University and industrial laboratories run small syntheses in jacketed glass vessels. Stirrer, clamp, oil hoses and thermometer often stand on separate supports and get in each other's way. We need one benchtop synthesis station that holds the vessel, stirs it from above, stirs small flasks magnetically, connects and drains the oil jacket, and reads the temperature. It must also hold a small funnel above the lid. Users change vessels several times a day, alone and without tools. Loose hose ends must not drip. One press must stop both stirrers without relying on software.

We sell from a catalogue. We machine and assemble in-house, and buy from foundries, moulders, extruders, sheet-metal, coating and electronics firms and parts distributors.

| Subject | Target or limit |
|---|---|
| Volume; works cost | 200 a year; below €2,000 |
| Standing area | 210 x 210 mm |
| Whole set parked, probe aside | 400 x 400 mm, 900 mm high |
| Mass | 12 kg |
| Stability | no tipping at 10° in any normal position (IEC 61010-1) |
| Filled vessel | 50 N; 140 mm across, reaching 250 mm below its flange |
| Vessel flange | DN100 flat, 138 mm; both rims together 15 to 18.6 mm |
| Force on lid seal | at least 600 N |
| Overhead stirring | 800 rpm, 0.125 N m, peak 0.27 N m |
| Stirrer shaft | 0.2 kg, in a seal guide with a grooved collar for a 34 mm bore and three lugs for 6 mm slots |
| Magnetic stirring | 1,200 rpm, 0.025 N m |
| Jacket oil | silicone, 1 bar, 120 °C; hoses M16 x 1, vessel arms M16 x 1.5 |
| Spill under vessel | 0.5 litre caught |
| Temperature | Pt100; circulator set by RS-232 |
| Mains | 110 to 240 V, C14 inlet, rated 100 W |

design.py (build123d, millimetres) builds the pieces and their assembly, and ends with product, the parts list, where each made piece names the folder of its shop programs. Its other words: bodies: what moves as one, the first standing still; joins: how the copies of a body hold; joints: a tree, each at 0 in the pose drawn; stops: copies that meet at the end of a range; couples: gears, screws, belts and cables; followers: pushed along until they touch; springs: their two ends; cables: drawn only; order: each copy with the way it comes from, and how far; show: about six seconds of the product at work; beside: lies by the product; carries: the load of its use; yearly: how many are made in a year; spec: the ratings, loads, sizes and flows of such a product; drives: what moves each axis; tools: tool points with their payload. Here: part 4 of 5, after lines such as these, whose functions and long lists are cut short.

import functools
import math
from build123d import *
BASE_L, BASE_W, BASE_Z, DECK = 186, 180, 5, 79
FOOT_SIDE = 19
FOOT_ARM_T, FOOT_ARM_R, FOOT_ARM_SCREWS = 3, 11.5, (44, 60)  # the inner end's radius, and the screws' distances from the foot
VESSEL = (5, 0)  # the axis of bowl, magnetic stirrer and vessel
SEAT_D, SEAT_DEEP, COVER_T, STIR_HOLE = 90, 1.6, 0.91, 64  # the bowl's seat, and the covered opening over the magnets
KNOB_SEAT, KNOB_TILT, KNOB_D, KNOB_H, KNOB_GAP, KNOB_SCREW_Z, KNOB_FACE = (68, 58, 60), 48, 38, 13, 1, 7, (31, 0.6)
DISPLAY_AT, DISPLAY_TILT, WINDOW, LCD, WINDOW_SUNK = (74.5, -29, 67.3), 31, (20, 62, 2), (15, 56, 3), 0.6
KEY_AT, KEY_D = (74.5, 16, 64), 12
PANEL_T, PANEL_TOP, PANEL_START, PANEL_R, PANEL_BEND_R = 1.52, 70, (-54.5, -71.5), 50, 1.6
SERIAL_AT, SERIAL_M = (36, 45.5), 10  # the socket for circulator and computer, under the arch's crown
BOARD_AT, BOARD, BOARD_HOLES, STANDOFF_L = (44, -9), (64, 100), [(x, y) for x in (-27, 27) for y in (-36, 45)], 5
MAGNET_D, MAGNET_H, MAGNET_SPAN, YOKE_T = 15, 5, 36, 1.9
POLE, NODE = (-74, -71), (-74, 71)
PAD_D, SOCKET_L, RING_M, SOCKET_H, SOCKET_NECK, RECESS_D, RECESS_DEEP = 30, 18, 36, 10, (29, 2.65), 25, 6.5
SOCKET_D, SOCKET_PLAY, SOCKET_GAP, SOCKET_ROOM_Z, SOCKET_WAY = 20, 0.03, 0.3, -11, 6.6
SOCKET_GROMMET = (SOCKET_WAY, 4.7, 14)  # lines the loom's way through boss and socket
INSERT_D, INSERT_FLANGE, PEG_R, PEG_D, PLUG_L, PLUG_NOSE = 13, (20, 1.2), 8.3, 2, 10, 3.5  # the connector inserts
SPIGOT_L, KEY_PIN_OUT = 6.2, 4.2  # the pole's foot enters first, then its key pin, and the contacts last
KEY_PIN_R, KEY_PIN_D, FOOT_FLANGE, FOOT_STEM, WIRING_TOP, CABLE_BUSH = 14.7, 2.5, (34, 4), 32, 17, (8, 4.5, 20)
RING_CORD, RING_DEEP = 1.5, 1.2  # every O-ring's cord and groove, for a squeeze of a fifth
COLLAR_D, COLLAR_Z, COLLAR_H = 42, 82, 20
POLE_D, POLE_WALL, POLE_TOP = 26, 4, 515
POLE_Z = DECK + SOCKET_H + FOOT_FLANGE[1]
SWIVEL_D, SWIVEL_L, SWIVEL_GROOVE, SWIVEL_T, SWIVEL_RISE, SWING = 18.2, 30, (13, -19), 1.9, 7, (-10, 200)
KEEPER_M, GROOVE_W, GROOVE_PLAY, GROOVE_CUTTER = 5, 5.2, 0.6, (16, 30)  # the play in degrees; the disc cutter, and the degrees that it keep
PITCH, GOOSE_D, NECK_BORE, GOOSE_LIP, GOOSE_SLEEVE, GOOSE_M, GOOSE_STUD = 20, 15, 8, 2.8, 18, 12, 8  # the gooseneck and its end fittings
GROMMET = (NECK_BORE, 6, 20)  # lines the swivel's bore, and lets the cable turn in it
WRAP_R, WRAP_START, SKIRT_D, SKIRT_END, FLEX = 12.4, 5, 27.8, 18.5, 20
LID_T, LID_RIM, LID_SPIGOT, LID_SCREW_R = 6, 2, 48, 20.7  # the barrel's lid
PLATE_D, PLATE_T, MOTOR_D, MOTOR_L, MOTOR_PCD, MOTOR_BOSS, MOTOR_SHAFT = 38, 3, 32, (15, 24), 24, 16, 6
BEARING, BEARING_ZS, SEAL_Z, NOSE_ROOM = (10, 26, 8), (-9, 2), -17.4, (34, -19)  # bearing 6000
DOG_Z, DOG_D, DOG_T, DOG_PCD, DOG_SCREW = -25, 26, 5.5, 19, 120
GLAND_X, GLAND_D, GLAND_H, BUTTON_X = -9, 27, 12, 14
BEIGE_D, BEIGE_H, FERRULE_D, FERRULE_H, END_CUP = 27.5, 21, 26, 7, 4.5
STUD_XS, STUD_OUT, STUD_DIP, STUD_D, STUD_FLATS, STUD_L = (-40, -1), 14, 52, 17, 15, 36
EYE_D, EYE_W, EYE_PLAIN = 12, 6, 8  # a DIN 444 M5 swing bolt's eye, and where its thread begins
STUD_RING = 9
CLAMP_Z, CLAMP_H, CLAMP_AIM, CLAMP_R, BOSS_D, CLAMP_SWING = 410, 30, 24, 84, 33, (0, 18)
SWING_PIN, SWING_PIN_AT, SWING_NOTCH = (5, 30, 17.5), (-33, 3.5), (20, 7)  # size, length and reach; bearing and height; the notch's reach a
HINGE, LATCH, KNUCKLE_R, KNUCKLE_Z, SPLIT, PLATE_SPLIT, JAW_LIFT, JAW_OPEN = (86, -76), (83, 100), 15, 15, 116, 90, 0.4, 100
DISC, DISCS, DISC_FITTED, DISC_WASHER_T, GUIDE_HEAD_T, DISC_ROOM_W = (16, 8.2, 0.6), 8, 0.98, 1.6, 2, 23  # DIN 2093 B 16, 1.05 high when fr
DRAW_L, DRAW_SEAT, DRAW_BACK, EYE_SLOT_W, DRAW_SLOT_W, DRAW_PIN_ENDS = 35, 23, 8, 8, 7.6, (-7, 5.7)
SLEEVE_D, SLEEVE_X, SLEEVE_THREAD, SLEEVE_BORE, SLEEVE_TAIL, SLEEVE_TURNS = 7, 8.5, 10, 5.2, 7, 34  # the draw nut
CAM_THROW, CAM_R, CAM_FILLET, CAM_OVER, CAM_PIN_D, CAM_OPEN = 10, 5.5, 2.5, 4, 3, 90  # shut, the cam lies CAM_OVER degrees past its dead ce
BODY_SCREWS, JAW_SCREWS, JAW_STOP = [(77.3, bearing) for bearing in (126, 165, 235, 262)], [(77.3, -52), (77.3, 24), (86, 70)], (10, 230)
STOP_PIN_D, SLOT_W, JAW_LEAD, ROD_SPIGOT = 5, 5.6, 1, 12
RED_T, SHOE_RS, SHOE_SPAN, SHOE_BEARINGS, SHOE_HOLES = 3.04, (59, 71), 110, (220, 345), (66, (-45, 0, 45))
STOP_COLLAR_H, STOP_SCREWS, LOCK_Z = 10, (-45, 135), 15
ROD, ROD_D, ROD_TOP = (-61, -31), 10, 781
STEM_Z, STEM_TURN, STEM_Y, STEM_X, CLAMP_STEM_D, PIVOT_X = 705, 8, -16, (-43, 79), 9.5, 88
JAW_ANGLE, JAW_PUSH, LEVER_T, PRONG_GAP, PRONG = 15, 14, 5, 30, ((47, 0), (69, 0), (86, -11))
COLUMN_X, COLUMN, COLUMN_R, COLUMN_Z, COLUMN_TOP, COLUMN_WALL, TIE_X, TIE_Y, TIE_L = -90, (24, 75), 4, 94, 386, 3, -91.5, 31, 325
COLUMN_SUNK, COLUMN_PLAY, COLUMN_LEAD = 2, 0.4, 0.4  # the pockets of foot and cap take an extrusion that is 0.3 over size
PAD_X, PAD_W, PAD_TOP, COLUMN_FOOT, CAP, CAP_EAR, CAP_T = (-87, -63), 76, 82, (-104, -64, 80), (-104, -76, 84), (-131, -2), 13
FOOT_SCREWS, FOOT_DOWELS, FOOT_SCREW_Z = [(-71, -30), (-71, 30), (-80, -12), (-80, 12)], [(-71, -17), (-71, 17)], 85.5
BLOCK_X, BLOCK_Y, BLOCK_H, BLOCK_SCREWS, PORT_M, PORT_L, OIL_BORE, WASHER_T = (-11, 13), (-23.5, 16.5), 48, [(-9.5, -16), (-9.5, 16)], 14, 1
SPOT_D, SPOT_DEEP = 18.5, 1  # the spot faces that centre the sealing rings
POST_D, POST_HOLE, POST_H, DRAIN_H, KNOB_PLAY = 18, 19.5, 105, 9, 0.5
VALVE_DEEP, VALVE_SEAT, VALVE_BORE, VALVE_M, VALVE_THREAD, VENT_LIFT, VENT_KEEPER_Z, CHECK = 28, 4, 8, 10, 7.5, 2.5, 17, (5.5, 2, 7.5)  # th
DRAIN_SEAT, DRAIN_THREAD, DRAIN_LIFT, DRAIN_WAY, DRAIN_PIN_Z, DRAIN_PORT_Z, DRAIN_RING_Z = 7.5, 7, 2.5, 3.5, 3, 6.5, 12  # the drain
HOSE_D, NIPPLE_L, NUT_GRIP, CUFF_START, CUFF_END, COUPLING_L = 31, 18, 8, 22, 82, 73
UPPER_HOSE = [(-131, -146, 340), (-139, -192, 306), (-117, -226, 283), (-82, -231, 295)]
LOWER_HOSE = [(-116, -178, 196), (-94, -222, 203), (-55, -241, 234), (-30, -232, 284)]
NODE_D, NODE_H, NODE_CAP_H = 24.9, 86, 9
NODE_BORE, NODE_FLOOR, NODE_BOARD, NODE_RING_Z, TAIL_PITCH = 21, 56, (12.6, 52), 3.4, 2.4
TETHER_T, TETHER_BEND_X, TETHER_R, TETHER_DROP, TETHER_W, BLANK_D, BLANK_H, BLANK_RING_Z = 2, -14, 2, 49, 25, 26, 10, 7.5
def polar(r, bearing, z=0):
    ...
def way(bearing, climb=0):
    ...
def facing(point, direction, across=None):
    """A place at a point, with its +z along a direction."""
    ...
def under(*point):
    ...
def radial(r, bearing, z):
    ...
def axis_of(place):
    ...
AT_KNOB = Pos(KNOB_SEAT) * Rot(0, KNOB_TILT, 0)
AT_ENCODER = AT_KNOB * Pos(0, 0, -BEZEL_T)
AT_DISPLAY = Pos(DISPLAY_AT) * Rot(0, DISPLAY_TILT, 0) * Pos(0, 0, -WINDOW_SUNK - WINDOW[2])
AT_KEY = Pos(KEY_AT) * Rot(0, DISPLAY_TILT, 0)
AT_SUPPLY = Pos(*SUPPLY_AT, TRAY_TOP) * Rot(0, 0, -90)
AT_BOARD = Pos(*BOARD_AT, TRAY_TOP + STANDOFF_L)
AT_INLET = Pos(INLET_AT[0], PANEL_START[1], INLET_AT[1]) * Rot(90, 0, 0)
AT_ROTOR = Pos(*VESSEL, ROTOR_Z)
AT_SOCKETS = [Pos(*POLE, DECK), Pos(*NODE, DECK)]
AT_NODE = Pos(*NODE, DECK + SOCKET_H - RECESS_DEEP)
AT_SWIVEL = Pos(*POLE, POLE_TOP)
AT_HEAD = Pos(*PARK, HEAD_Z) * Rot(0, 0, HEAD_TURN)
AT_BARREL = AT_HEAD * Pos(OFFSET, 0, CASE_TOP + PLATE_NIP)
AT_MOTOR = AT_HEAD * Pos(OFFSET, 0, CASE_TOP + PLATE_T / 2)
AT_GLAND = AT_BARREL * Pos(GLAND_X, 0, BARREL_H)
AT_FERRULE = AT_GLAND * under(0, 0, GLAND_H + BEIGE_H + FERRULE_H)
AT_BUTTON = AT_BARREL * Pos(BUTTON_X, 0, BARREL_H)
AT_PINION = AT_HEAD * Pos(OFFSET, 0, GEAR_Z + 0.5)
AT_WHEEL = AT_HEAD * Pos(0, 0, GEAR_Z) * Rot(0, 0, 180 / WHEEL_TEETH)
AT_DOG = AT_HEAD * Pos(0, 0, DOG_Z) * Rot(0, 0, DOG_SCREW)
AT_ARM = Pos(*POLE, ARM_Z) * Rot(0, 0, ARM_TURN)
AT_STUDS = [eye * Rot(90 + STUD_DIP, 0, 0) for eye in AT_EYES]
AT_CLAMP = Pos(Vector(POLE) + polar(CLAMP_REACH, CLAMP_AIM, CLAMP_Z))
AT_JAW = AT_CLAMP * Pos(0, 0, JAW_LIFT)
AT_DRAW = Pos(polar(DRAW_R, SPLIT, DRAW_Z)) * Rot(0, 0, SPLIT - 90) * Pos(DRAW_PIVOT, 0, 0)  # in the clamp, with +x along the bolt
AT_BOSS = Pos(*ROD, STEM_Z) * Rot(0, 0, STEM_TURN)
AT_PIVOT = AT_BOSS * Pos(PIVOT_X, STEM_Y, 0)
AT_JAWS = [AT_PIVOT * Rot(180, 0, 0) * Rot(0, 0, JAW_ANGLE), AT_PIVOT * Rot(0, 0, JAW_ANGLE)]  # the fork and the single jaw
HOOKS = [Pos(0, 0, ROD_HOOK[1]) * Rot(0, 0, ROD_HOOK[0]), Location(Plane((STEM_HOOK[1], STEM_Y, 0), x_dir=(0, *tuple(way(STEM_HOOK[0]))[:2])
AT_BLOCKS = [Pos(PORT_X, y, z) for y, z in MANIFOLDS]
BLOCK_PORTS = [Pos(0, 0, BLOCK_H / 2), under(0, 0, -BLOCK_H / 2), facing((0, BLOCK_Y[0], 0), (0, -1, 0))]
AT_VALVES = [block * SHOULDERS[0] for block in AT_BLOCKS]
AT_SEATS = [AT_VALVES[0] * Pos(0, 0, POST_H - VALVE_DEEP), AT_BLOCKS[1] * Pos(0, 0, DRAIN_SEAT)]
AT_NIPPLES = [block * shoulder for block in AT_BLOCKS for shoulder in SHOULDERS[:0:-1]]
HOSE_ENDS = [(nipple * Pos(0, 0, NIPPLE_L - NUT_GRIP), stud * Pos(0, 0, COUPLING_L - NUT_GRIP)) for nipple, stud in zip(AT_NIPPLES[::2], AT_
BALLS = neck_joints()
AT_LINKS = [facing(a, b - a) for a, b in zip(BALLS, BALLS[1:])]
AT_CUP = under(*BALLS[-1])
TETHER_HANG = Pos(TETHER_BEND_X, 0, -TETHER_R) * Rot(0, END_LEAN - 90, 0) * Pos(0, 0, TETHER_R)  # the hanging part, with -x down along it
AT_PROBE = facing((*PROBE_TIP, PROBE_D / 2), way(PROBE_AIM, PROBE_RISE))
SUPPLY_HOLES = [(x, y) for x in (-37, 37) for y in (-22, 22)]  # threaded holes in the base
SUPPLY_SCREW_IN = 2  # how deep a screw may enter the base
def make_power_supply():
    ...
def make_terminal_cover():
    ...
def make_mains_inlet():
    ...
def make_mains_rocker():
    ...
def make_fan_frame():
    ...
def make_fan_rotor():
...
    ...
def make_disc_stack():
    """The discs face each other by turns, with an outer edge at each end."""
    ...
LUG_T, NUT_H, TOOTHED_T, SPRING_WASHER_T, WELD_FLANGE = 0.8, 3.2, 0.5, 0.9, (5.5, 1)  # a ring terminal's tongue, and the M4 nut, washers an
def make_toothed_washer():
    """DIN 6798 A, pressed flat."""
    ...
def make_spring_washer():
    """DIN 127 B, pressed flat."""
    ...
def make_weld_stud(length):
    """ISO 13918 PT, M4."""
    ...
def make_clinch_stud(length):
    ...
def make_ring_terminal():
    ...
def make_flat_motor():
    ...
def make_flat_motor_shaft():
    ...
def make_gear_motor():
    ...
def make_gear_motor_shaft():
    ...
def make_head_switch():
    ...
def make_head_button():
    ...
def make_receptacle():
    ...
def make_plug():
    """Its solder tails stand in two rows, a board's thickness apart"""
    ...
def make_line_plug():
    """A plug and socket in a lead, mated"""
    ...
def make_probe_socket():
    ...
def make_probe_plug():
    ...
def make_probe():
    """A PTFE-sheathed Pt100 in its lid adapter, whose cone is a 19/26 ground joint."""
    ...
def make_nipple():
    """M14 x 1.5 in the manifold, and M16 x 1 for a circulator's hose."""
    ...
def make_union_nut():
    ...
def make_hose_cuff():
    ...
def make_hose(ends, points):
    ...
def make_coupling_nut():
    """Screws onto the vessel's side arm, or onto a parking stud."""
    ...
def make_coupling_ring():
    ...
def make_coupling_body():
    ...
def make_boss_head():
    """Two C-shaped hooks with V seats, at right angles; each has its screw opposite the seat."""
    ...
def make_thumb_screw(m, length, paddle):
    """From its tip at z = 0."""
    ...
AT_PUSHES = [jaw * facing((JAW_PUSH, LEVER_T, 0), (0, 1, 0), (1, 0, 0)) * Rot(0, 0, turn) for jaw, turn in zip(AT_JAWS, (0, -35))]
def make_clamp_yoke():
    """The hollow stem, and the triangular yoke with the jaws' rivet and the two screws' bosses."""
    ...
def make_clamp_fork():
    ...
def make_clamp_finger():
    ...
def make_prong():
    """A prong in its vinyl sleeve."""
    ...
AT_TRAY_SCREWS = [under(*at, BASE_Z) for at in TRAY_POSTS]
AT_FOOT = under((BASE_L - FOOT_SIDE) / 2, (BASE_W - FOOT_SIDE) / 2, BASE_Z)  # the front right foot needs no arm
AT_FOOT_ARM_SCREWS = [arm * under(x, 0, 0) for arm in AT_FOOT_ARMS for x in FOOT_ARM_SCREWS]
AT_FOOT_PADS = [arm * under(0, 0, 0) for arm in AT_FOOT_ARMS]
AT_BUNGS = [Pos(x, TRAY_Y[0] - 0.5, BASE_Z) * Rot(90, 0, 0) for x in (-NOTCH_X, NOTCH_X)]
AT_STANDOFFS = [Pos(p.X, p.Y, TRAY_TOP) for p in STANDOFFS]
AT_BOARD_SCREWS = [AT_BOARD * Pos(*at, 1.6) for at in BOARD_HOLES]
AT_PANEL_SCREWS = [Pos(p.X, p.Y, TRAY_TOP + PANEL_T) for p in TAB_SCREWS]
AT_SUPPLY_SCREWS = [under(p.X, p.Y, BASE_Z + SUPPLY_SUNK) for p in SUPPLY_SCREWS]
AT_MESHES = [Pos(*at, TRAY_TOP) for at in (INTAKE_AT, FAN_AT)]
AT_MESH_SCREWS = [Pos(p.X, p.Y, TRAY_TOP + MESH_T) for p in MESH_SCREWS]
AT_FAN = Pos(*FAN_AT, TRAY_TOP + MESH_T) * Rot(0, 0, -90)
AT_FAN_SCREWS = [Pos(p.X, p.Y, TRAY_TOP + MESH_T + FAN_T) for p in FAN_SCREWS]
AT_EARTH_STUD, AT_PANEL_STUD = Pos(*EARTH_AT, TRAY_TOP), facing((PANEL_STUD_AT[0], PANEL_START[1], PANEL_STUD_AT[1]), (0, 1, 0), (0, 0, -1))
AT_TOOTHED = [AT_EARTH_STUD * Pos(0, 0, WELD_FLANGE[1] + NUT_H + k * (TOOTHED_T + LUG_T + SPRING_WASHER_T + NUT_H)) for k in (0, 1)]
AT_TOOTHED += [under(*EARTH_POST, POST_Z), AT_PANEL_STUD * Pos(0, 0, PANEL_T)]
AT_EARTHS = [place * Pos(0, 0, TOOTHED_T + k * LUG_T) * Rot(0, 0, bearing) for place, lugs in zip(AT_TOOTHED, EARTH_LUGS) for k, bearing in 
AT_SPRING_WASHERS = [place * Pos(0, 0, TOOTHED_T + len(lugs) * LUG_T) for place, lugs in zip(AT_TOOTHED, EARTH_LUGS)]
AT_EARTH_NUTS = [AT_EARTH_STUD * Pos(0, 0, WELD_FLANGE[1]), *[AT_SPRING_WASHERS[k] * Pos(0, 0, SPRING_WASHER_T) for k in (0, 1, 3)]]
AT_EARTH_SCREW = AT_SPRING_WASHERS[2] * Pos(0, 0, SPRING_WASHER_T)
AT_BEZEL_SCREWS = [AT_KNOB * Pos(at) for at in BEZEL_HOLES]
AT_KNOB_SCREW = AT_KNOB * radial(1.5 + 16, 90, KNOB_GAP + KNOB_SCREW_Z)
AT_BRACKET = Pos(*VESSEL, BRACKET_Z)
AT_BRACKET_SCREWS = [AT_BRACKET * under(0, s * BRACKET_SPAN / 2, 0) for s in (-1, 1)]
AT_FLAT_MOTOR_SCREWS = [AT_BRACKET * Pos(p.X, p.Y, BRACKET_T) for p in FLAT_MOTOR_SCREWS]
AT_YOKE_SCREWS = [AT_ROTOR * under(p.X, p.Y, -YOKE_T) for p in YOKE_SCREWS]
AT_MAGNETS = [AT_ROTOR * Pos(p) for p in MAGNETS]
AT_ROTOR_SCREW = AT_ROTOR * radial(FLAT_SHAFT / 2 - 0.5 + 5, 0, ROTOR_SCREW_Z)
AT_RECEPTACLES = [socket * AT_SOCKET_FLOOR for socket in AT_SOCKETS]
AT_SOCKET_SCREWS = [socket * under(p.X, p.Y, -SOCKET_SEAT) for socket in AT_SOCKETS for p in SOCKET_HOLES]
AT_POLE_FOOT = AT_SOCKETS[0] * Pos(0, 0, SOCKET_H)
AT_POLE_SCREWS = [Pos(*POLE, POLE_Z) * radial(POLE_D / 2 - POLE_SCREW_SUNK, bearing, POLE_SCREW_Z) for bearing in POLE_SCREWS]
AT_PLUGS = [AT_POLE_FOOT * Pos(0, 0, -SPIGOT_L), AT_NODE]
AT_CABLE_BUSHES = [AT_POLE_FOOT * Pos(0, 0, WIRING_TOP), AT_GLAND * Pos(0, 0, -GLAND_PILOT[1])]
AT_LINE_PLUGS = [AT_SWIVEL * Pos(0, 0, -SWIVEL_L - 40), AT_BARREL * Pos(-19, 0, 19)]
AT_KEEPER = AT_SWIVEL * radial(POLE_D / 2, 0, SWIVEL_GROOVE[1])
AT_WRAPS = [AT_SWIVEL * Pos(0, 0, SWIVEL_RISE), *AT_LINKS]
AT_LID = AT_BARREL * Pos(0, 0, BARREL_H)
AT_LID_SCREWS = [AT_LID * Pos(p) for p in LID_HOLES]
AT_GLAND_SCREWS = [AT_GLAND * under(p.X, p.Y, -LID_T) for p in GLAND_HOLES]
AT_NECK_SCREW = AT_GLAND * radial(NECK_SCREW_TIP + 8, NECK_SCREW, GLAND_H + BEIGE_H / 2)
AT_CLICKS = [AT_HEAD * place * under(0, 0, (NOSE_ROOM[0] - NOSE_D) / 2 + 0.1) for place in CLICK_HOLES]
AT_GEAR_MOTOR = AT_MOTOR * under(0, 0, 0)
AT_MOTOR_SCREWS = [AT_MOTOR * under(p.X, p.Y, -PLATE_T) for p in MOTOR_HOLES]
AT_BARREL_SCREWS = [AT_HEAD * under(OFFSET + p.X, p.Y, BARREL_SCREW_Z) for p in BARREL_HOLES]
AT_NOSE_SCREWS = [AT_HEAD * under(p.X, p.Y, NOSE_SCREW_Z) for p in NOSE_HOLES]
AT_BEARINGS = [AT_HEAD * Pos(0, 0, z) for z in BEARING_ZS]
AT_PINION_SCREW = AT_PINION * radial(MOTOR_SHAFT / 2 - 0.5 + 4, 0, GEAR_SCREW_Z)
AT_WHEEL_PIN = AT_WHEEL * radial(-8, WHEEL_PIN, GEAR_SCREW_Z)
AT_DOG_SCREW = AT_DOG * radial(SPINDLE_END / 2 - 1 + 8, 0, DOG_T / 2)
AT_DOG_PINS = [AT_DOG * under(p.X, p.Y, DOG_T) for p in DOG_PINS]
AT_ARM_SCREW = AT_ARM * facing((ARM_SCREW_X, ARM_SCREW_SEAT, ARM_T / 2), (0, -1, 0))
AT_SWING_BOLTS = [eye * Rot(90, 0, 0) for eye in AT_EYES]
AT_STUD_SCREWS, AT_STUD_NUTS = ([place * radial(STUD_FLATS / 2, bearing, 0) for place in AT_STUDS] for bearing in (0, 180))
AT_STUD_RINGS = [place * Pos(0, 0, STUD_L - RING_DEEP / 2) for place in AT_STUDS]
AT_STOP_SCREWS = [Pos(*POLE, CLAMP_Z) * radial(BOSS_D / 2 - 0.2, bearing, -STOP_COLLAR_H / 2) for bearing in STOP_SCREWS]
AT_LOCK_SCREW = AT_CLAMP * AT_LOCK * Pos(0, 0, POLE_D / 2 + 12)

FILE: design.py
AT_SWING_PIN = Pos(*POLE, POLE_Z) * AT_SWING_HOLE * Pos(0, 0, SWING_PIN[2] - SWING_PIN[1] - POLE_D / 2)
HALVES = [(AT_CLAMP, BODY_SCREWS, SHOE_BEARINGS[0]), (AT_JAW, JAW_SCREWS, SHOE_BEARINGS[1])]
AT_PLATE_SCREWS = [half * under(*polar(*at, -RED_T)) for half, screws, _ in HALVES for at in screws]
AT_SHOES = [half * Pos(0, 0, -2 * RED_T) * Rot(0, 0, bearing) for half, _, bearing in HALVES]
AT_SHOE_SCREWS = [shoe * under(*p) for shoe in AT_SHOES for p in shoe_holes(0)]
AT_DRAW_BOLT = AT_CLAMP * AT_DRAW * facing((0, 0, 0), (-1, 0, 0), (0, 1, 0))
AT_DRAW_NUT = AT_DRAW_BOLT * under(0, 0, -SLEEVE_X)
AT_DRAW_LEVER = AT_CLAMP * AT_DRAW * Pos(CAM_X, 0, 0)
AT_CAM_PIN = AT_DRAW_LEVER * radial(-6, 90, 0)
AT_STACK = AT_CLAMP * AT_SPRUNG_VEE * AT_VEE_FLAT
AT_BOSS_SCREWS = [AT_BOSS * hook * facing((d / 2, 0, 0), (1, 0, 0), (0, 1, 0)) * Rot(0, 0, turn) for hook, d, turn in zip(HOOKS, (ROD_D, CLAMP_STEM_D), (-30, -15))]
AT_PRONGS = [AT_JAWS[0] * Pos(0, 0, -PRONG_GAP / 2), AT_JAWS[0] * Pos(0, 0, PRONG_GAP / 2), AT_JAWS[1]]
AT_FOOT_SCREWS = [Pos(*at, FOOT_SCREW_Z) for at in FOOT_SCREWS]

AT_BLOCK_SCREWS = [facing((COLUMN_X - COLUMN[0] / 2 + COLUMN_WALL, y, z), (1, 0, 0)) for y, z in BLOCK_FIXINGS]
AT_SPACERS = [facing((COLUMN_X - COLUMN[0] / 2, y, z), (-1, 0, 0)) for y, z in BLOCK_FIXINGS]
AT_SEALING_RINGS = [port * Pos(0, 0, -WASHER_T) for port in AT_NIPPLES + AT_VALVES]
AT_VENT_KEEPER = AT_SEATS[0] * radial(POST_D / 2, 0, VENT_KEEPER_Z)
AT_DRAIN_PIN = AT_SEATS[1] * radial(-6, 0, DRAIN_PIN_Z)
AT_HOSE_ENDS = [end for ends in HOSE_ENDS for end in ends]
AT_NODE_TOP = AT_NODE * Pos(0, 0, NODE_H + NODE_CAP_H)
AT_BLANK = AT_SOCKETS[1] * TETHER_HANG * Pos(-TETHER_DROP, 0, 0)
AT_MARKER, MARKER_L = facing((86, 152, 150), (1, 4, -11)), 20  # on the probe's lead

if __name__ == "__main__":
    bung, socket, receptacle, plug, foot_arm = make_cable_bung(), make_socket(), make_receptacle(), make_plug(), make_foot_arm()
    inner_length, outer_length, mesh, plunger, click_ball = make_gooseneck_inner(), make_gooseneck_outer(), make_vent_mesh(), make_click_plunger(), make_click_ball()
    parking_stud, swing_bolt, jaw_pad, shoe, prong = make_parking_stud(), make_swing_bolt(25), make_jaw_pad(), make_seat_shoe(), make_prong()
    manifold, spacer, nipple, union_nut, cuff = make_manifold(), make_thermal_spacer(), make_nipple(), make_union_nut(), make_hose_cuff()
    coupling_nut, coupling_body, coupling_ring = make_coupling_nut(), make_coupling_body(), make_coupling_ring()
    assembly = Compound(children=[
        Location() * make_base_shell(),  # Base shell-1
        Pos(0, 0, BASE_Z) * make_tray(),  # Tray-1
        *[place * make_countersunk_screw(4, 16) for place in AT_TRAY_SCREWS],  # Tray screw
        AT_FOOT * make_block((FOOT_SIDE, FOOT_SIDE, BASE_Z)),  # Foot-1
        *[place * foot_arm for place in AT_FOOT_ARMS],  # Foot arm
        *[place * make_countersunk_screw(4, 10) for place in AT_FOOT_ARM_SCREWS],  # Foot arm screw
        *[place * make_dowel(FOOT_SIDE, BASE_Z - FOOT_ARM_T) for place in AT_FOOT_PADS],  # Foot pad
        *[place * bung for place in AT_BUNGS],  # Cable bung
        Location() * make_connector_panel(),  # Connector panel-1
        *[place * make_button_screw(4, 10) for place in AT_PANEL_SCREWS],  # Panel screw
        AT_INLET * make_mains_inlet(),  # Mains inlet-1
        AT_INLET * make_mains_rocker(),  # Mains rocker-1
        AT_SERIAL * make_serial_socket(),  # Serial socket-1
        AT_SERIAL * under(0, 0, -PANEL_T) * make_nut(SERIAL_M, 12, 2.5),  # Serial nut-1
        AT_SUPPLY * make_power_supply(),  # Power supply-1
        AT_SUPPLY * make_terminal_cover(),  # Terminal cover-1
        *[place * make_countersunk_screw(3, 10) for place in AT_SUPPLY_SCREWS],  # Supply screw
        AT_EARTH_STUD * make_weld_stud(20),  # Earth stud-1
        AT_PANEL_STUD * make_clinch_stud(8),  # Panel stud-1
        *[place * make_toothed_washer() for place in AT_TOOTHED],  # Toothed washer
        *[place * make_spring_washer() for place in AT_SPRING_WASHERS],  # Spring washer
        *[place * make_ring_terminal() for place in AT_EARTHS],  # Earth terminal
        *[place * make_nut(4, 7, NUT_H) for place in AT_EARTH_NUTS],  # Earth nut
        AT_EARTH_SCREW * make_button_screw(4, 10),  # Earth screw-1
        *[place * mesh for place in AT_MESHES],  # Vent mesh
        *[place * make_button_screw(3, 6) for place in AT_MESH_SCREWS],  # Mesh screw
        AT_FAN * make_fan_frame(),  # Fan frame-1
        AT_FAN * make_fan_rotor(),  # Fan rotor-1
        *[place * make_button_screw(3, 16) for place in AT_FAN_SCREWS],  # Fan screw
        *[place * make_tube(6, 3.2, STANDOFF_L) for place in AT_STANDOFFS],  # Standoff
        AT_BOARD * make_main_board(),  # Main board-1
        *[place * make_button_screw(3, 12) for place in AT_BOARD_SCREWS],  # Board screw
        AT_ENCODER * make_knob_bezel(),  # Knob bezel-1
        *[place * make_countersunk_screw(3, 10) for place in AT_BEZEL_SCREWS],  # Bezel screw
        AT_ENCODER * make_encoder(),  # Encoder-1
        AT_ENCODER * make_encoder_shaft(),  # Encoder shaft-1
        AT_KNOB * make_nut(ENCODER_BUSH, 10, 2),  # Encoder nut-1
        AT_KNOB * Pos(0, 0, KNOB_GAP) * make_knob(),  # Knob-1
        AT_KNOB_SCREW * make_set_screw(4, 16),  # Knob screw-1
        AT_DISPLAY * make_block(WINDOW),  # Window-1
        AT_DISPLAY * under(0, 0, 0) * make_block(LCD),  # Display-1
        AT_KEY * make_stop_switch(),  # Stop switch-1
        AT_KEY * make_stop_button(),  # Stop button-1
        Pos(*VESSEL, DECK) * make_bowl(),  # Bowl-1
        Pos(*VESSEL, DECK - SEAT_DEEP - COVER_T) * make_stirrer_cover(),  # Stirrer cover-1
        AT_BRACKET * make_motor_bracket(),  # Motor bracket-1
        *[place * make_button_screw(4, 10) for place in AT_BRACKET_SCREWS],  # Bracket screw
        AT_BRACKET * make_flat_motor(),  # Flat motor-1
        AT_BRACKET * make_flat_motor_shaft(),  # Flat motor shaft-1
        *[place * make_button_screw(3, 5) for place in AT_FLAT_MOTOR_SCREWS],  # Flat motor screw
        AT_ROTOR * make_magnet_holder(),  # Magnet holder-1
        AT_ROTOR * Pos(0, 0, -YOKE_T) * make_magnet_yoke(),  # Magnet yoke-1
        *[place * make_button_screw(3, 6) for place in AT_YOKE_SCREWS],  # Yoke screw
        *[place * make_dowel(MAGNET_D, MAGNET_H) for place in AT_MAGNETS],  # Magnet
        AT_ROTOR_SCREW * make_set_screw(3, 5),  # Holder screw-1
        *[place * socket for place in AT_SOCKETS],  # Socket
        *[place * make_cap_screw(3, 8) for place in AT_SOCKET_SCREWS],  # Socket screw
        *[place * under(0, 0, SOCKET_ROOM_Z) * make_tube(*SOCKET_GROMMET) for place in AT_SOCKETS],  # Socket grommet
        *[place * receptacle for place in AT_RECEPTACLES],  # Receptacle
        *[place * plug for place in AT_PLUGS],  # Plug
        AT_POLE_FOOT * make_pole_foot(),  # Pole foot-1
        AT_POLE_FOOT * Pos(KEY_PIN_R, 0, -KEY_PIN_OUT) * make_dowel(KEY_PIN_D, 8),  # Key pin-1
        *[place * make_tube(*CABLE_BUSH) for place in AT_CABLE_BUSHES],  # Cable bush
        Pos(*POLE, COLLAR_Z) * make_pole_collar(),  # Pole collar-1
        Pos(*POLE, POLE_Z) * make_pole(),  # Pole-1
        *[place * make_countersunk_screw(3, 6) for place in AT_POLE_SCREWS],  # Pole screw
        *[place * make_line_plug() for place in AT_LINE_PLUGS],  # Line plug
        AT_SWIVEL * make_swivel(),  # Swivel-1
        AT_SWIVEL * Pos(0, 0, -SWIVEL_L) * make_tube(*GROMMET),  # Swivel grommet-1
        AT_KEEPER * make_set_screw(KEEPER_M, 6),  # Swivel keeper-1
        AT_WRAPS[0] * make_gooseneck_foot(),  # Gooseneck foot-1
        *[place * inner_length for place in AT_LINKS[::2]],  # Gooseneck inner
        *[place * outer_length for place in AT_LINKS[1::2]],  # Gooseneck outer
        AT_CUP * make_gooseneck_end(),  # Gooseneck end-1
        AT_FERRULE * make_neck_ferrule(),  # Neck ferrule-1
        AT_GLAND * Pos(0, 0, GLAND_H) * make_neck_collar(),  # Neck collar-1
        AT_NECK_SCREW * make_set_screw(4, 8),  # Neck screw-1
        AT_GLAND * make_neck_gland(),  # Neck gland-1
        *[place * make_countersunk_screw(3, 12) for place in AT_GLAND_SCREWS],  # Gland screw
        AT_BARREL * make_barrel(),  # Barrel-1
        *[place * make_cap_screw(3, 16) for place in AT_BARREL_SCREWS],  # Barrel screw
        AT_LID * make_barrel_lid(),  # Barrel lid-1
        *[place * make_countersunk_screw(3, 12) for place in AT_LID_SCREWS],  # Lid screw
        AT_BUTTON * make_head_switch(),  # Head switch-1
        AT_BUTTON * make_head_button(),  # Head button-1
        AT_MOTOR * Pos(0, 0, -PLATE_T) * make_motor_plate(),  # Motor plate-1
        AT_GEAR_MOTOR * make_gear_motor(),  # Gear motor-1
        AT_GEAR_MOTOR * make_gear_motor_shaft(),  # Gear motor shaft-1
        *[place * make_countersunk_screw(3, 8) for place in AT_MOTOR_SCREWS],  # Motor screw
        AT_PINION * make_pinion(),  # Pinion-1
        AT_PINION_SCREW * make_set_screw(3, 4),  # Pinion screw-1
        AT_HEAD * make_gear_case(),  # Gear case-1
        AT_HEAD * make_red_ring(),  # Red ring-1
        AT_HEAD * make_nose(),  # Nose-1
        *[place * make_cap_screw(3, 25) for place in AT_NOSE_SCREWS],  # Nose screw
        *[place * plunger for place in AT_CLICKS],  # Click plunger
        *[place * click_ball for place in AT_CLICKS],  # Click ball
        AT_HEAD * Pos(0, 0, SEAL_Z) * make_spindle_seal(),  # Spindle seal-1
        AT_BEARINGS[0] * Pos(0, 0, -WAVE_WASHER_HIGH) * make_wave_washer(),  # Wave washer-1
        *[place * make_tube(15.1, BEARING[0], BEARING[2]) for place in AT_BEARINGS],  # Inner ring
        *[place * make_tube(BEARING[1], 15.2, BEARING[2]) for place in AT_BEARINGS],  # Outer ring
        AT_BEARINGS[0] * Pos(0, 0, BEARING[2]) * make_bearing_spacer(),  # Bearing spacer-1
        AT_BEARINGS[1] * Pos(0, 0, BEARING[2]) * make_circlip(),  # Circlip-1
        AT_HEAD * Rot(0, 0, DOG_SCREW) * make_spindle(),  # Spindle-1
        AT_WHEEL * make_wheel(),  # Wheel-1
        AT_WHEEL_PIN * make_dowel(KEY_PIN_D, 16),  # Wheel pin-1
        AT_DOG * make_drive_dog(),  # Drive dog-1
        *[place * make_dowel(3, 10) for place in AT_DOG_PINS],  # Dog pin
        AT_DOG_SCREW * make_set_screw(3, 8),  # Dog screw-1
        AT_ARM * make_parking_arm(),  # Parking arm-1
        AT_ARM_SCREW * make_cap_screw(5, 35),  # Arm screw-1
        *[place * swing_bolt for place in AT_SWING_BOLTS],  # Swing bolt
        *[place * parking_stud for place in AT_STUDS],  # Parking stud
        *[place * make_o_ring(STUD_RING) for place in AT_STUD_RINGS],  # Stud ring
        *[place * make_cap_screw(5, 20) for place in AT_STUD_SCREWS],  # Stud screw
        *[place * make_nut(5, 8, 4.7) for place in AT_STUD_NUTS],  # Stud nut
        Pos(*POLE, CLAMP_Z - STOP_COLLAR_H) * make_stop_collar(),  # Stop collar-1
        *[place * make_set_screw(4, 8) for place in AT_STOP_SCREWS],  # Collar screw
        AT_SWING_PIN * make_dowel(*SWING_PIN[:2]),  # Swing pin-1
        AT_CLAMP * make_clamp_body(),  # Clamp body-1
        AT_LOCK_SCREW * make_set_screw(6, 12),  # Lock screw-1
        AT_CLAMP * Pos(0, 0, -RED_T) * make_body_plate(),  # Body plate-1
        AT_JAW * make_clamp_jaw(),  # Clamp jaw-1
        AT_JAW * Pos(0, 0, -RED_T) * make_jaw_plate(),  # Jaw plate-1
        *[place * make_countersunk_screw(4, 10) for place in AT_PLATE_SCREWS],  # Plate screw
        *[place * shoe for place in AT_SHOES],  # Seat shoe
        *[place * make_button_screw(3, 6) for place in AT_SHOE_SCREWS],  # Shoe screw
        *[AT_JAW * place * jaw_pad for place in AT_JAW_VEES],  # Jaw pad
        *[AT_JAW * Pos(p.X, p.Y, -2.5) * make_dowel(4, 32) for p in VEE_PINS],  # Pad pin
        AT_CLAMP * AT_SPRUNG_VEE * make_sprung_pad(),  # Sprung pad-1
        AT_CLAMP * under(VEE_STOP.X, VEE_STOP.Y, CLAMP_H) * make_dowel(4, 8),  # Pad stop pin-1
        AT_STACK * make_tube(DISC[0], 8.4, DISC_WASHER_T),  # Disc washer-1
        AT_STACK * Pos(0, 0, DISC_WASHER_T) * make_disc_stack(),  # Disc springs-1
        AT_STACK * make_spring_guide(),  # Spring guide-1
        AT_CLAMP * Pos(AT_HINGE) * Pos(0, 0, -2) * make_dowel(8, 32),  # Hinge pin-1
        AT_CLAMP * under(AT_HINGE.X, AT_HINGE.Y, BUSH_T) * make_hinge_bush(),  # Hinge bush-1
        AT_CLAMP * Pos(AT_JAW_STOP.X, AT_JAW_STOP.Y, KNUCKLE_Z - 4.5) * make_dowel(STOP_PIN_D, 14),  # Jaw stop pin-1
        AT_CLAMP * AT_DRAW_PIN * make_draw_pin(),  # Draw pin-1
        AT_DRAW_BOLT * make_swing_bolt(DRAW_L),  # Draw bolt-1
        AT_DRAW_NUT * make_draw_nut(),  # Draw nut-1
        AT_DRAW_LEVER * make_draw_lever(),  # Draw lever-1
        AT_CAM_PIN * make_dowel(CAM_PIN_D, 12),  # Cam pin-1
        AT_CLAMP * AT_CAM_SEAT * make_cam_seat(),  # Cam seat-1
        Pos(*ROD, CLAMP_Z + CLAMP_H) * make_accessory_rod(),  # Accessory rod-1
        AT_BOSS * make_boss_head(),  # Boss head-1
        *[place * make_thumb_screw(6, 32, 20) for place in AT_BOSS_SCREWS],  # Boss screw
        AT_PIVOT * make_clamp_yoke(),  # Prong yoke-1
        AT_JAWS[0] * make_clamp_fork(),  # Prong fork-1
        AT_JAWS[1] * make_clamp_finger(),  # Prong finger-1
        *[place * prong for place in AT_PRONGS],  # Prong
        *[place * make_thumb_screw(4, 32, 15) for place in AT_PUSHES],  # Prong screw
        Pos(0, 0, PAD_TOP) * make_column_foot(),  # Column foot-1
        *[Pos(*at, PAD_TOP - 6) * make_dowel(4, 12) for at in FOOT_DOWELS],  # Foot dowel
        *[place * make_cap_screw(6, 14) for place in AT_FOOT_SCREWS],  # Foot screw
        *[Pos(*at, PAD_TOP + 1 + TIE_L) * make_tie_rod() for at in TIES],  # Tie rod
        Pos(COLUMN_X, 0, COLUMN_Z) * make_column(),  # Column-1
        Pos(0, 0, COLUMN_TOP) * make_column_cap(),  # Column cap-1
        *[Pos(*at, COLUMN_TOP + CAP_T) * make_round_nut() for at in TIES],  # Tie nut
        *[place * manifold for place in AT_BLOCKS],  # Manifold
        *[place * spacer for place in AT_SPACERS],  # Thermal spacer
        *[place * make_cap_screw(4, 14) for place in AT_BLOCK_SCREWS],  # Manifold screw
        *[place * make_tube(18, PORT_M + 0.2, WASHER_T) for place in AT_SEALING_RINGS],  # Sealing ring
        *[place * nipple for place in AT_NIPPLES[::2]],  # Hose nipple
        *[place * nipple for place in AT_NIPPLES[1::2]],  # Circulator port
        AT_VALVES[0] * make_vent_post(),  # Vent post-1
        AT_VALVES[1] * make_drain_body(),  # Drain body-1
        AT_SEATS[0] * make_vent_screw(),  # Vent screw-1
        AT_SEATS[0] * Pos(0, 0, VALVE_RING_Z) * make_o_ring(5.5),  # Valve ring-1
        AT_SEATS[0] * under(0, 0, VENT_TOP) * make_tube(*CHECK),  # Non-return valve-1
        AT_VENT_KEEPER * make_set_screw(3, 6),  # Vent keeper-1
        AT_SEATS[1] * make_drain_screw(),  # Drain screw-1
        AT_SEATS[1] * Pos(0, 0, DRAIN_RING_Z) * make_o_ring(5.5),  # Drain ring-1
        AT_DRAIN_PIN * make_dowel(2, 12),  # Drain pin-1
        Location() * make_hose(HOSE_ENDS[0], UPPER_HOSE),  # Upper hose-1
        Location() * make_hose(HOSE_ENDS[1], LOWER_HOSE),  # Lower hose-1
        *[place * union_nut for place in AT_HOSE_ENDS],  # Union nut
        *[place * cuff for place in AT_HOSE_ENDS],  # Hose cuff
        *[place * coupling_nut for place in AT_STUDS],  # Coupling nut
        *[place * coupling_body for place in AT_STUDS],  # Coupling body
        *[place * coupling_ring for place in AT_STUDS],  # Coupling ring
        AT_SOCKETS[1] * make_tether(),  # Tether-1
        AT_BLANK * make_blanking_cap(),  # Blanking cap-1
        AT_BLANK * Pos(0, 0, BLANK_RING_Z) * make_o_ring(22.5),  # Cap ring-1
        AT_NODE * make_node_tube(),  # Node tube-1
        AT_NODE * Pos(0, 0, NODE_RING_Z) * make_o_ring(22.5),  # Node ring-1
        AT_NODE * Pos(0, 0.8, PLUG_L + NODE_BOARD[1] / 2) * Rot(90, 0, 0) * make_node_board(),  # Node board-1
        AT_NODE * Pos(0, 0, NODE_H) * make_node_cap(),  # Node cap-1
        AT_NODE_TOP * make_probe_socket(),  # Probe socket-1

        AT_NODE_TOP * make_probe_plug(),  # Probe plug-1
        AT_MARKER * make_tube(4, 2.2, MARKER_L),  # Lead marker-1
        AT_PROBE * make_probe(),  # Probe-1
    ])


# Words for the product

def xyz(point):
    point = point.position if isinstance(point, Location) else Vector(point)
    return [round(v, 4) for v in point]


def copies(name, last, first=1):
    return [f"{name}-{k}" for k in range(first, last + 1)]


def thread(male, d, pitch, start, end, place=Location()):
    return {"male": male, "d": d, "pitch": pitch, "from": xyz(place * Pos(0, 0, start)), "to": xyz(place * Pos(0, 0, end))}


def made(folder, material, finish, *threads):
    return {"folder": folder, "material": material, "finish": finish, **({"threads": list(threads)} if threads else {})}


def bought(name, material, finish, grams, *threads):
    return {"bought": name, "material": material, "finish": finish, "grams": grams, **({"threads": list(threads)} if threads else {})}


def joint(name, kind, on, moves, place, span=None, **more):
    return {"name": name, "type": kind, "on": on, "moves": moves, "at": xyz(place), "axis": xyz(axis_of(place)), **({"range": span} if span else {}), **more}


def put(names, direction=None, travel=30):
    """A step of the assembly; a place stands for the way of its +z."""
    direction = axis_of(direction) if isinstance(direction, Location) else direction
    return {"put": [names] if isinstance(names, str) else names, **({"from": xyz(direction), "travel": travel} if direction is not None else {})}


def put_each(name, places, travel=30, first=1):
    return [put(f"{name}-{k}", place, travel) for k, place in enumerate(places, first)]


def group(name, steps, direction, travel):
    return [{"group": name, "steps": steps}, put("@" + name, direction, travel)]


def cable(d, finish, *points, on="frame"):
    """Through points on one body, or with a list of bodies each on its own."""
    at = [Vector(xyz(point)) for point in points]
    legs = [(b - a).normalized() for a, b in zip(at, at[1:])]
    ways = [legs[0], *[(a + b).normalized() for a, b in zip(legs, legs[1:])], legs[-1]]
    return {"d": d, "finish": finish, "through": [[body, xyz(p), xyz(w)] for body, p, w in zip([on] * len(at) if isinstance(on, str) else on, at, ways)]}


NECK_BODIES = ["swivel", *[f"link {k}" for k in range(1, len(AT_LINKS) + 1)], "head"]
GOOSE_PARTS = ["Gooseneck foot-1", *[f"Gooseneck {kind}-{k + 1}" for k in range(len(AT_LINKS) // 2) for kind in ("inner", "outer")], "Gooseneck end-1"]
NECK_AXES = [axis_of(place) for place in (*AT_LINKS, AT_CUP)]


def neck_pose(ways):
    """The joints' values at which the lengths, and last the head, lie along the given bearings and climbs."""
    pose, turned = {}, Location()
    for k, (axis, wanted) in enumerate(zip(NECK_AXES, ways), 1):
        u = axis.cross(min((Vector(1, 0, 0), Vector(0, 1, 0), Vector(0, 0, 1)), key=lambda e: round(abs(e.dot(axis)), 4))).normalized()
        v, aim = axis.cross(u), (turned.inverse() * Pos(way(*wanted))).position
        tilt, lean = math.degrees(math.atan2(-aim.dot(v), aim.dot(axis))), math.degrees(math.asin(aim.dot(u)))
        pose |= {f"ball {k}.tilt": round(tilt, 2), f"ball {k}.lean": round(lean, 2)}
        turned = turned * Location((0, 0, 0), u, tilt) * Location((0, 0, 0), v, lean)
    return pose


STRAIGHT = neck_pose([(0, 90)] * len(NECK_AXES))
LEANING = neck_pose([(-108, max(90 - 19 * k, 52)) for k in range(1, len(NECK_AXES) + 1)])  # away from the accessory rod
LIFTED = neck_pose([(43, 71.2), (44, 59.8), (36, 59.2), (40, 66.1), (45, 72.4), (41, 80.1), (-89, 82.3), (-107, 65.3), (-119, 48.7), (-119, 29.4), (-123, 10.4),
                    (-130, -7.8), (-140, -24.3), (-154, -39.3),
                    (-170, -55.6), (167, -67.1), (125, -71.2), (42, -82.6), (-116, -88.9)])  # the head just out of its ring
ARCHED, WORK_SWING = neck_pose([(-134, climb) for climb in (92, 92, 92, 92, 92, 92, 88, 70, 51, 32, 13, -6, -26, -45, -64, -83, -102, -105, -90)]), 187  # the spindle on the vessel's axis


def neck_ball(k):
    """Each length bends FLEX each way from straight, to a radius of 57, and hardly twists. The coils hold 2 N m, and the head over the vessel asks 1.2."""
    spans = {part: [round(STRAIGHT[f"ball {k}.{part}"] + s * FLEX, 1) for s in (-1, 1)] for part in ("tilt", "lean")} | {"turn": [-1, 1]}
    return joint(f"ball {k}", "ball", NECK_BODIES[k - 1], NECK_BODIES[k], facing(BALLS[k - 1], NECK_AXES[k - 1]), spans, holds_by=[GOOSE_PARTS[k], GOOSE_PARTS[k - 1]],
                 after=STRAIGHT | {"neck swing": 27, "boss screw": 360, "accessory.slide": -200})


ALLOY, STAINLESS, ACETAL, STEEL, BRONZE, LAMINATE = "aluminium 6061-T6", "stainless steel 316", "acetal (POM)", "steel DC01", "phosphor bronze", "phenolic laminate"
CREAM, RED, BEIGE, WHITE, BLACK = "#ece6cb paint", "#b01824 anodised", "#c4b898 plastic", "#ecedef plastic", "#17191d paint"
INLET, SUPPLY, FAN = "IEC appliance inlet with switch and fuse T2.5A, C14, snap-in, 1.5 mm", "enclosed power supply 24 V 100 W, 4.2 A, 95 x 62 x 30", "axial fan 40 x 40 x 10, 24 V, 11 m3/h"
ENCODER, STOP_KEY, HEAD_KEY = "rotary encoder 11 mm, 20 detents, 20 pulses, shaft 15, push switch", "panel push button 12 mm, latching, flush, 2 A", "push button 18 mm on a hollow M6 stud, 24 V 0.1 A"
FLAT_MOTOR = "flat brushless motor 43 mm with Hall sensors and driver, 24 V 12 W, 0.025 N m"
GEAR_MOTOR = "brushless gear motor 32 mm with Hall sensors and driver, 24 V 17 W, planetary 6.6:1, 1000 rpm, 0.106 N m"
PLUNGER, PRONG_CLAMP, BOSS_HEAD = "ball plunger M4 x 9, slot, steel, 4 to 9 N", "three-prong clamp with two screws, 0 to 65 mm, stem 9.5", "boss head for rods to 16 mm"
HOSE, COUPLING = "insulated oil hose DN8, PTFE core, with M16x1 union nuts", "side-arm hose coupling M16x1.5 to M16x1"
PROBE_PLUG, ADAPTER = "push-pull connector 9 mm, 4 pins, panel socket and cable plug", "straight adapter M14x1.5 to M16x1, DN8"
GOOSENECK, WRAPPED = "steel gooseneck 15 x 400, bore 8, M12x1 ends, holds 2 N m, in a foam sleeve and white spiral wrap", "steel, in a polyethylene wrap"
SERIAL = "circular connector M8 A, 6 pins, panel, front mount, 30 V, 1.5 A"
TOP, BELOW = (0, 0, 1), (0, 0, -1)
LINKS = len(AT_LINKS)
BLOCK_THREADS = [thread(False, PORT_M, 1.5, -SPOT_DEEP, -SPOT_DEEP - PORT_L, port) for port in BLOCK_PORTS]
PORT_THREAD = thread(True, PORT_M, 1.5, -2.35, PORT_END)

pieces = {
    "Base shell": made("base_shell", "aluminium A356", CREAM),
    "Tray": made("tray", "mild steel S235", BLACK),
    "Foot arm": made("foot_arm", "mild steel S235", BLACK),
    "Cable bung": made("cable_bung", "rubber EPDM", "#4a4a48 rubber"),
    "Connector panel": made("connector_panel", "aluminium 5052-H32", "#e8e6da paint"),
    "Main board": made("main_board", "FR4", "green plastic"),
    "Knob bezel": made("knob_bezel", ALLOY, "aluminium"),
    "Knob": made("knob", ALLOY, "aluminium"),
    "Bowl": made("bowl", "PP", "#dcdcc0 plastic"),
    "Stirrer cover": made("stirrer_cover", STAINLESS, "stainless steel"),
    "Motor bracket": made("motor_bracket", "aluminium 5052-H32", "aluminium"),
    "Magnet holder": made("magnet_holder", ALLOY, "aluminium"),
    "Magnet yoke": made("magnet_yoke", STEEL, "zinc steel"),
    "Socket": made("socket", STAINLESS, "stainless steel", thread(True, RING_M, 1.5, SOCKET_NECK[1], SOCKET_H)),
    "Pole foot": made("pole_foot", STAINLESS, "stainless steel"),
    "Pole collar": made("pole_collar", ALLOY, "#8d8c88 anodised", thread(False, RING_M, 1.5, 0, 8)),
    "Pole": made("pole", ALLOY, "aluminium"),
    "Swivel": made("swivel", ALLOY, "aluminium"),
    "Neck ferrule": made("neck_ferrule", ALLOY, "aluminium"),
    "Neck collar": made("neck_collar", ACETAL, "#a8946f plastic"),
    "Neck gland": made("neck_gland", ALLOY, "aluminium"),
    "Barrel": made("barrel", ALLOY, "aluminium"),
    "Barrel lid": made("barrel_lid", ALLOY, "aluminium"),
    "Motor plate": made("motor_plate", ALLOY, "aluminium"),
    "Pinion": made("pinion", STAINLESS, "stainless steel"),
    "Gear case": made("gear_case", ALLOY, "aluminium"),
    "Red ring": made("red_ring", ALLOY, RED),
    "Nose": made("nose", ALLOY, "aluminium"),
    "Bearing spacer": made("bearing_spacer", ALLOY, "aluminium"),
    "Spindle": made("spindle", STAINLESS, "stainless steel"),
    "Wheel": made("wheel", ACETAL, WHITE),
    "Drive dog": made("drive_dog", STAINLESS, "stainless steel"),
    "Parking arm": made("parking_arm", ACETAL, "#cfc9ae plastic"),
    "Parking stud": made("parking_stud", ALLOY, "#7d6c4a anodised"),
    "Stop collar": made("stop_collar", ACETAL, BEIGE),
    "Clamp body": made("clamp_body", ALLOY, "aluminium", thread(False, 6, 1, -ROD_SPIGOT - 0.5, -ROD_SPIGOT - 10.5, Pos(CLAMP_ROD + Vector(0, 0, CLAMP_H)))),
    "Body plate": made("body_plate", ALLOY, RED),
    "Clamp jaw": made("clamp_jaw", ALLOY, "aluminium"),
    "Jaw plate": made("jaw_plate", ALLOY, RED),
    "Draw nut": made("draw_nut", BRONZE, "bronze"),
    "Seat shoe": made("seat_shoe", ALLOY, "aluminium"),
    "Jaw pad": made("jaw_pad", LAMINATE, "#a8845c plastic"),
    "Accessory rod": made("accessory_rod", STAINLESS, "stainless steel", thread(True, 6, 1, -ROD_SPIGOT - 2.1, -ROD_SPIGOT - 9)),
    "Column foot": made("column_foot", ALLOY, "#a5a6a4 anodised", *[thread(False, 6, 1, 0, COLUMN_Z - COLUMN_SUNK - PAD_TOP, Pos(at)) for at in TIES]),
    "Column": made("column", "aluminium 6063-T6", "#8f9297 anodised"),
    "Column cap": made("column_cap", ALLOY, "aluminium"),
    "Manifold": made("manifold", ALLOY, "#161c26 anodised", *BLOCK_THREADS),
    "Thermal spacer": made("thermal_spacer", "bakelite", "#5a3d26 plastic"),
    "Vent post": made("vent_post", ALLOY, "aluminium", PORT_THREAD, thread(False, VALVE_M, 1, POST_H, POST_H - VALVE_THREAD)),
    "Drain body": made("drain_body", STAINLESS, "stainless steel", PORT_THREAD, thread(False, VALVE_M, 1, DRAIN_H, DRAIN_H - DRAIN_THREAD)),
    "Vent screw": made("vent_screw", ALLOY, "#a8454b anodised", thread(True, VALVE_M, 1, VALVE_THREAD_Z, VALVE_HEAD_Z - 1.6)),
    "Drain screw": made("drain_screw", STAINLESS, "stainless steel", thread(True, VALVE_M, 1, DRAIN_THREAD_Z, DRAIN_KNOB_Z - 1.6)),
    "Sprung pad": made("sprung_pad", LAMINATE, "#a8845c plastic"),
    "Tether": made("tether", "rubber EPDM", "black rubber"),
    "Blanking cap": made("blanking_cap", ALLOY, "aluminium"),
    "Node tube": made("node_tube", ALLOY, "aluminium", thread(False, NODE_BORE + 1, 1, NODE_H, NODE_H - 8)),
    "Node board": made("node_board", "FR4", "green plastic"),
    "Node cap": made("node_cap", ALLOY, RED, thread(True, NODE_BORE + 1, 1, -1.6, -7)),
    "Spring guide": made("spring_guide", STAINLESS, "stainless steel"),
    "Draw pin": made("draw_pin", STAINLESS, "stainless steel"),
    "Draw lever": made("draw_lever", STAINLESS, "stainless steel"),
    "Cam seat": made("cam_seat", BRONZE, "bronze"),
    **{name: {"bought": size} for size, names in {
        "ISO10642 M4x16": ["Tray screw"], "ISO10642 M4x10": ["Plate screw", "Foot arm screw"], "ISO10642 M3x12": ["Lid screw", "Gland screw"], "ISO10642 M3x10": ["Bezel screw", "Supply screw"],
        "ISO10642 M3x8": ["Motor screw"], "ISO10642 M3x6": ["Pole screw"],
        "ISO7380 M3x5": ["Flat motor screw"], "ISO7380 M3x6": ["Yoke screw", "Shoe screw", "Mesh screw"], "ISO7380 M3x12": ["Board screw"], "ISO7380 M3x16": ["Fan screw"],
        "ISO7380 M4x10": ["Panel screw", "Bracket screw", "Earth screw"], "STUD M4x8": ["Panel stud"], "ISO7089 M8": ["Disc washer"],
        "ISO4762 M3x16": ["Barrel screw"], "ISO4762 M3x25": ["Nose screw"], "ISO4762 M4x14": ["Manifold screw"], "ISO4762 M5x20": ["Stud screw"],
        "ISO4762 M3x8": ["Socket screw"], "ISO4762 M5x35": ["Arm screw"], "ISO4762 M6x14": ["Foot screw"],
        "ISO4026 M3x4": ["Pinion screw"], "ISO4026 M3x5": ["Holder screw"], "ISO4026 M3x6": ["Vent keeper"], "ISO4026 M3x8": ["Dog screw"],
        "ISO4026 M5x6": ["Swivel keeper"], "ISO4026 M4x8": ["Collar screw", "Neck screw"], "ISO4026 M4x16": ["Knob screw"], "ISO4026 M6x12": ["Lock screw"],
        "ISO2338 2x12": ["Drain pin"], "ISO2338 2.5x16": ["Wheel pin"], "ISO2338 3x10": ["Dog pin"], "ISO2338 3x12": ["Cam pin"], "ISO2338 4x8": ["Pad stop pin"],
        "ISO2338 4x12": ["Foot dowel"], "ISO4032 M4": ["Earth nut"], "ISO4032 M5": ["Stud nut"], "MAGNET 15x5": ["Magnet"],
        "BEARING 6000": ["Inner ring", "Outer ring"], f"ROD M6x{TIE_L}": ["Tie rod"]}.items() for name in names},
    **{name: {"bought": f"ORING {bore}x{RING_CORD}", "material": "rubber FKM", "finish": "#9a4530 rubber"} for name, bore in (
        ("Valve ring", 5.5), ("Drain ring", 5.5), ("Stud ring", STUD_RING), ("Cap ring", 22.5), ("Node ring", 22.5))},
    **{name: bought(f"hardened dowel pin ISO 8734 {size}", "hardened steel", "hardened steel", grams) for name, size, grams in (
        ("Key pin", "2.5 x 8", 0.3), ("Pad pin", "4 x 32", 3.1), ("Jaw stop pin", "5 x 14", 2.1), ("Swing pin", "5 x 30", 4.6), ("Hinge pin", "8 x 32", 12.6))},
    "Gooseneck foot": bought(GOOSENECK, WRAPPED, WHITE, 32, thread(True, GOOSE_M, 1, 0, -GOOSE_STUD, Pos(0, 0, SWIVEL_T - SWIVEL_RISE))),
    "Gooseneck inner": bought(GOOSENECK, WRAPPED, WHITE, 19),
    "Gooseneck outer": bought(GOOSENECK, WRAPPED, WHITE, 15),
    "Gooseneck end": bought(GOOSENECK, WRAPPED, WHITE, 12, thread(True, GOOSE_M, 1, END_CUP, END_CUP + GOOSE_STUD)),
    "Standoff": bought("aluminium round spacer M3 x 5, plain, outside 6", "aluminium", "aluminium", 0.27),
    "Cable bush": bought("rubber cable sleeve 8 x 20, grips a 4.5 cable", "rubber", "black rubber", 0.7),
    "Socket grommet": bought("rubber cable grommet, sleeve 6.6 x 14, bore 4.7", "rubber", "black rubber", 0.3),
    "Swivel grommet": bought("rubber cable grommet, sleeve 8 x 20, bore 6", "rubber", "black rubber", 0.5),
    "Foot": bought("self-adhesive square foot 19 x 19 x 5", "rubber", "#dedbc8 rubber", 2.1),
    "Foot pad": bought("self-adhesive round foot 19 x 2", "rubber", "#dedbc8 rubber", 0.7),
    "Mains inlet": bought(INLET, "pa6", "black plastic", 27),
    "Mains rocker": bought(INLET, "pc", "black plastic", 1.5),
    "Power supply": bought(SUPPLY, "aluminium", "aluminium", 220, *[thread(False, 3, 0.5, 0, SUPPLY_SCREW_IN, Pos(x, y, 0)) for x, y in SUPPLY_HOLES]),
    "Terminal cover": bought(SUPPLY, "pc", "clear", 1.5),
    "Earth terminal": bought("crimp ring terminal M4, 0.5-1.5 mm2", "copper, tinned", "tin", 0.6),
    "Earth stud": bought("weld stud M4 x 20, ISO 13918 PT, steel 4.8, copper plated", "mild steel S235", "copper plated steel", 1.66, thread(True, 4, 0.7, 2, 20)),
    "Toothed washer": bought("serrated lock washer M4, DIN 6798 A, 4.3 x 8 x 0.5, zinc plated", "zinc steel", "zinc steel", 0.13),
    "Spring washer": bought("spring lock washer M4, DIN 127 B, 4.1 x 7.6 x 0.9", "zinc steel", "zinc steel", 0.186),
    "Serial socket": bought(SERIAL, "brass", "nickel", 6.3, thread(True, SERIAL_M, 0.75, 0, -12)),
    "Serial nut": bought("thin panel nut M10x0.75, hexagon 12, 2.5 thick, brass", "brass", "nickel", 1, thread(False, SERIAL_M, 0.75, 0, 2.5)),
    "Vent mesh": bought("wire mesh screen for a fan, 40 x 40, wire 0.5 at 2 mm centres", "stainless steel 304", "stainless steel", 3.5),
    "Fan frame": bought(FAN, "pbt, glass-filled", "black plastic", 9.9),
    "Fan rotor": bought(FAN, "pbt, glass-filled, on a steel ring magnet", "dark grey plastic", 6.8),
    "Encoder": bought(ENCODER, "zinc steel", "zinc steel", 4.5, thread(True, ENCODER_BUSH, 0.75, 0.5, ENCODER_BUSH_L)),
    "Encoder shaft": bought(ENCODER, "aluminium", "aluminium", 1.05),
    "Encoder nut": bought("thin panel nut M7x0.75, hexagon 10, 2 thick, brass", "brass", "nickel", 0.88, thread(False, ENCODER_BUSH, 0.75, 0, 2)),
    "Window": bought("tinted cover glass 62 x 20 x 2", "glass", "#2a3038 plastic", 6),
    "Display": bought("graphic LCD module 56 x 15, I2C, 3.3 V", "glass", "dark grey plastic", 6),
    "Stop switch": bought(STOP_KEY, "stainless steel 304", "stainless steel", 5, thread(True, KEY_D, 0.75, 0, -KEY_THREAD_L)),
    "Stop button": bought(STOP_KEY, "stainless steel 304", "stainless steel", 0.8),
    "Flat motor": bought(FLAT_MOTOR, "steel", "steel", 70, *[thread(False, 3, 0.5, 0, -4, Pos(p)) for p in FLAT_MOTOR_SCREWS]),
    "Flat motor shaft": bought(FLAT_MOTOR, "steel", "steel", 3),
    "Receptacle": bought("circular connector insert 13 mm, 7 sockets, keyed, 3 A", "pbt", "black plastic", 3),
    "Plug": bought("circular connector insert 13 mm, 7 pins, keyed, 3 A", "pbt", "black plastic", 3),
    "Line plug": bought("wire-to-wire connector pair, 8 ways, keyed and latched, 3 A", "pa66", "black plastic", 1.5),
    "Head switch": bought(HEAD_KEY, "aluminium", "aluminium", 7, thread(True, 6, 1, 0, -LID_T)),
    "Head button": bought(HEAD_KEY, "aluminium", "#b8505a paint", 2),
    "Gear motor": bought(GEAR_MOTOR, "steel", "steel", 165, *[thread(False, 3, 0.5, 0, -6, Pos(p)) for p in MOTOR_HOLES]),
    "Gear motor shaft": bought(GEAR_MOTOR, "steel", "steel", 6),
    "Spindle seal": bought("rotary shaft seal 10 x 22 x 7, type A, fkm", "rubber FKM", "black rubber", 4.6),
    "Wave washer": bought("wave spring washer for bearing 6000, 25.6 x 21.4 x 0.3, 40 N", "spring steel", "bright steel", 0.365) | {"flexible": True},
    "Circlip": bought("bore circlip DIN 472 26 x 1.2, groove 27.2 x 1.3", "spring steel", "blackened spring steel", 1.593),
    "Swing bolt": bought("swing bolt DIN 444 M5 x 25, A2", "stainless steel 304", "stainless steel", 7, thread(True, 5, 0.8, -EYE_PLAIN, -25)),
    "Hinge bush": bought("flanged composite bush 8 x 10 x 9.5, flange 15", "steel, lined with bronze and ptfe", "tin", 2.8),
    "Draw bolt": bought("swing bolt DIN 444 M5 x 35, threaded to the eye, A2", "stainless steel 304", "stainless steel", 8.5, thread(True, 5, 0.8, -EYE_PLAIN, -DRAW_L)),
    "Disc springs": bought("8 disc springs DIN 2093 B, 16 x 8.2 x 0.6, 410 N, stacked by turns, 8.4 long when free", "spring steel 51CrV4", "phosphated, dark grey", 5.6)
    | {"flexible": True},
    "Click plunger": bought(PLUNGER, "mild steel", "blackened steel", 0.67, thread(True, PLUNGER_D, 0.7, -PLUNGER_L, 0)),
    "Click ball": bought(PLUNGER, "hardened steel", "hardened steel", 0.064),
    "Boss head": bought(BOSS_HEAD, "zinc", "#77787a paint", 110, *[thread(False, 6, 1, 12, 26, hook * radial(0, 0, 0)) for hook in HOOKS]),
    "Boss screw": bought("spade thumb screw M6 x 32", "steel", "nickel", 13, thread(True, 6, 1, 0, 32)),
    "Prong yoke": bought(PRONG_CLAMP, "zinc, on a steel stem", "nickel", 90, *[thread(False, 4, 0.7, 9, 20, AT_PIVOT.inverse() * push) for push in AT_PUSHES]),
    "Prong fork": bought(PRONG_CLAMP, "zinc", "nickel", 17),
    "Prong finger": bought(PRONG_CLAMP, "zinc", "nickel", 13),
    "Prong": bought(PRONG_CLAMP, "zinc, in a vinyl sleeve", "black plastic", 7),
    "Prong screw": bought("spade thumb screw M4 x 32", "steel", "nickel", 5, thread(True, 4, 0.7, 0, 32)),
    "Tie nut": bought("round cap nut M6, 10 x 18, hexagon socket", "stainless steel 304", "stainless steel", 8, thread(False, 6, 1, 0, 13)),
    "Sealing ring": bought("flat sealing ring DIN 7603 14 x 18 x 1.5, aluminium, for M14", "aluminium", "aluminium", 0.39),
    "Non-return valve": bought("press-in non-return valve 5.5 x 7.5, no spring, passes inward only", "stainless steel 303", "stainless steel", 0.9),
    "Hose nipple": bought(ADAPTER, "stainless steel 316", "stainless steel", 30, PORT_THREAD, thread(True, 16, 1, 8.5, NIPPLE_L)),
    "Circulator port": bought(ADAPTER, "stainless steel 316", "stainless steel", 30, PORT_THREAD),
    "Upper hose": bought(HOSE, "rubber foam under braid", "#2b2120 rubber", 170),
    "Lower hose": bought(HOSE, "rubber foam under braid", "#2b2120 rubber", 190),
    "Hose cuff": bought(HOSE, "rubber", "#0e1014 rubber", 40),
    "Union nut": bought(HOSE, "stainless steel 316", "stainless steel", 28, thread(False, 16, 1, 0, NUT_GRIP)),
    "Coupling nut": bought(COUPLING, "pbt", "#d8141f plastic", 16, thread(False, 16, 1.5, STUD_L - 14, STUD_L)),
    "Coupling body": bought(COUPLING, "stainless steel 316", "stainless steel", 90, thread(True, 16, 1, STUD_L + 26, COUPLING_L)),
    "Coupling ring": bought(COUPLING, "pbt", "#d8141f plastic", 8),
    "Probe socket": bought(PROBE_PLUG, "brass", "nickel", 5),
    "Probe plug": bought(PROBE_PLUG, "brass", "nickel", 9),
    "Lead marker": bought("cable marker sleeve 4 x 20", "PVC", "#1c2a6e plastic", 0.2),
    "Probe": bought("Pt100 probe 7 x 365, PTFE sheath, with 19/26 adapter", "PTFE", WHITE, 55),
}
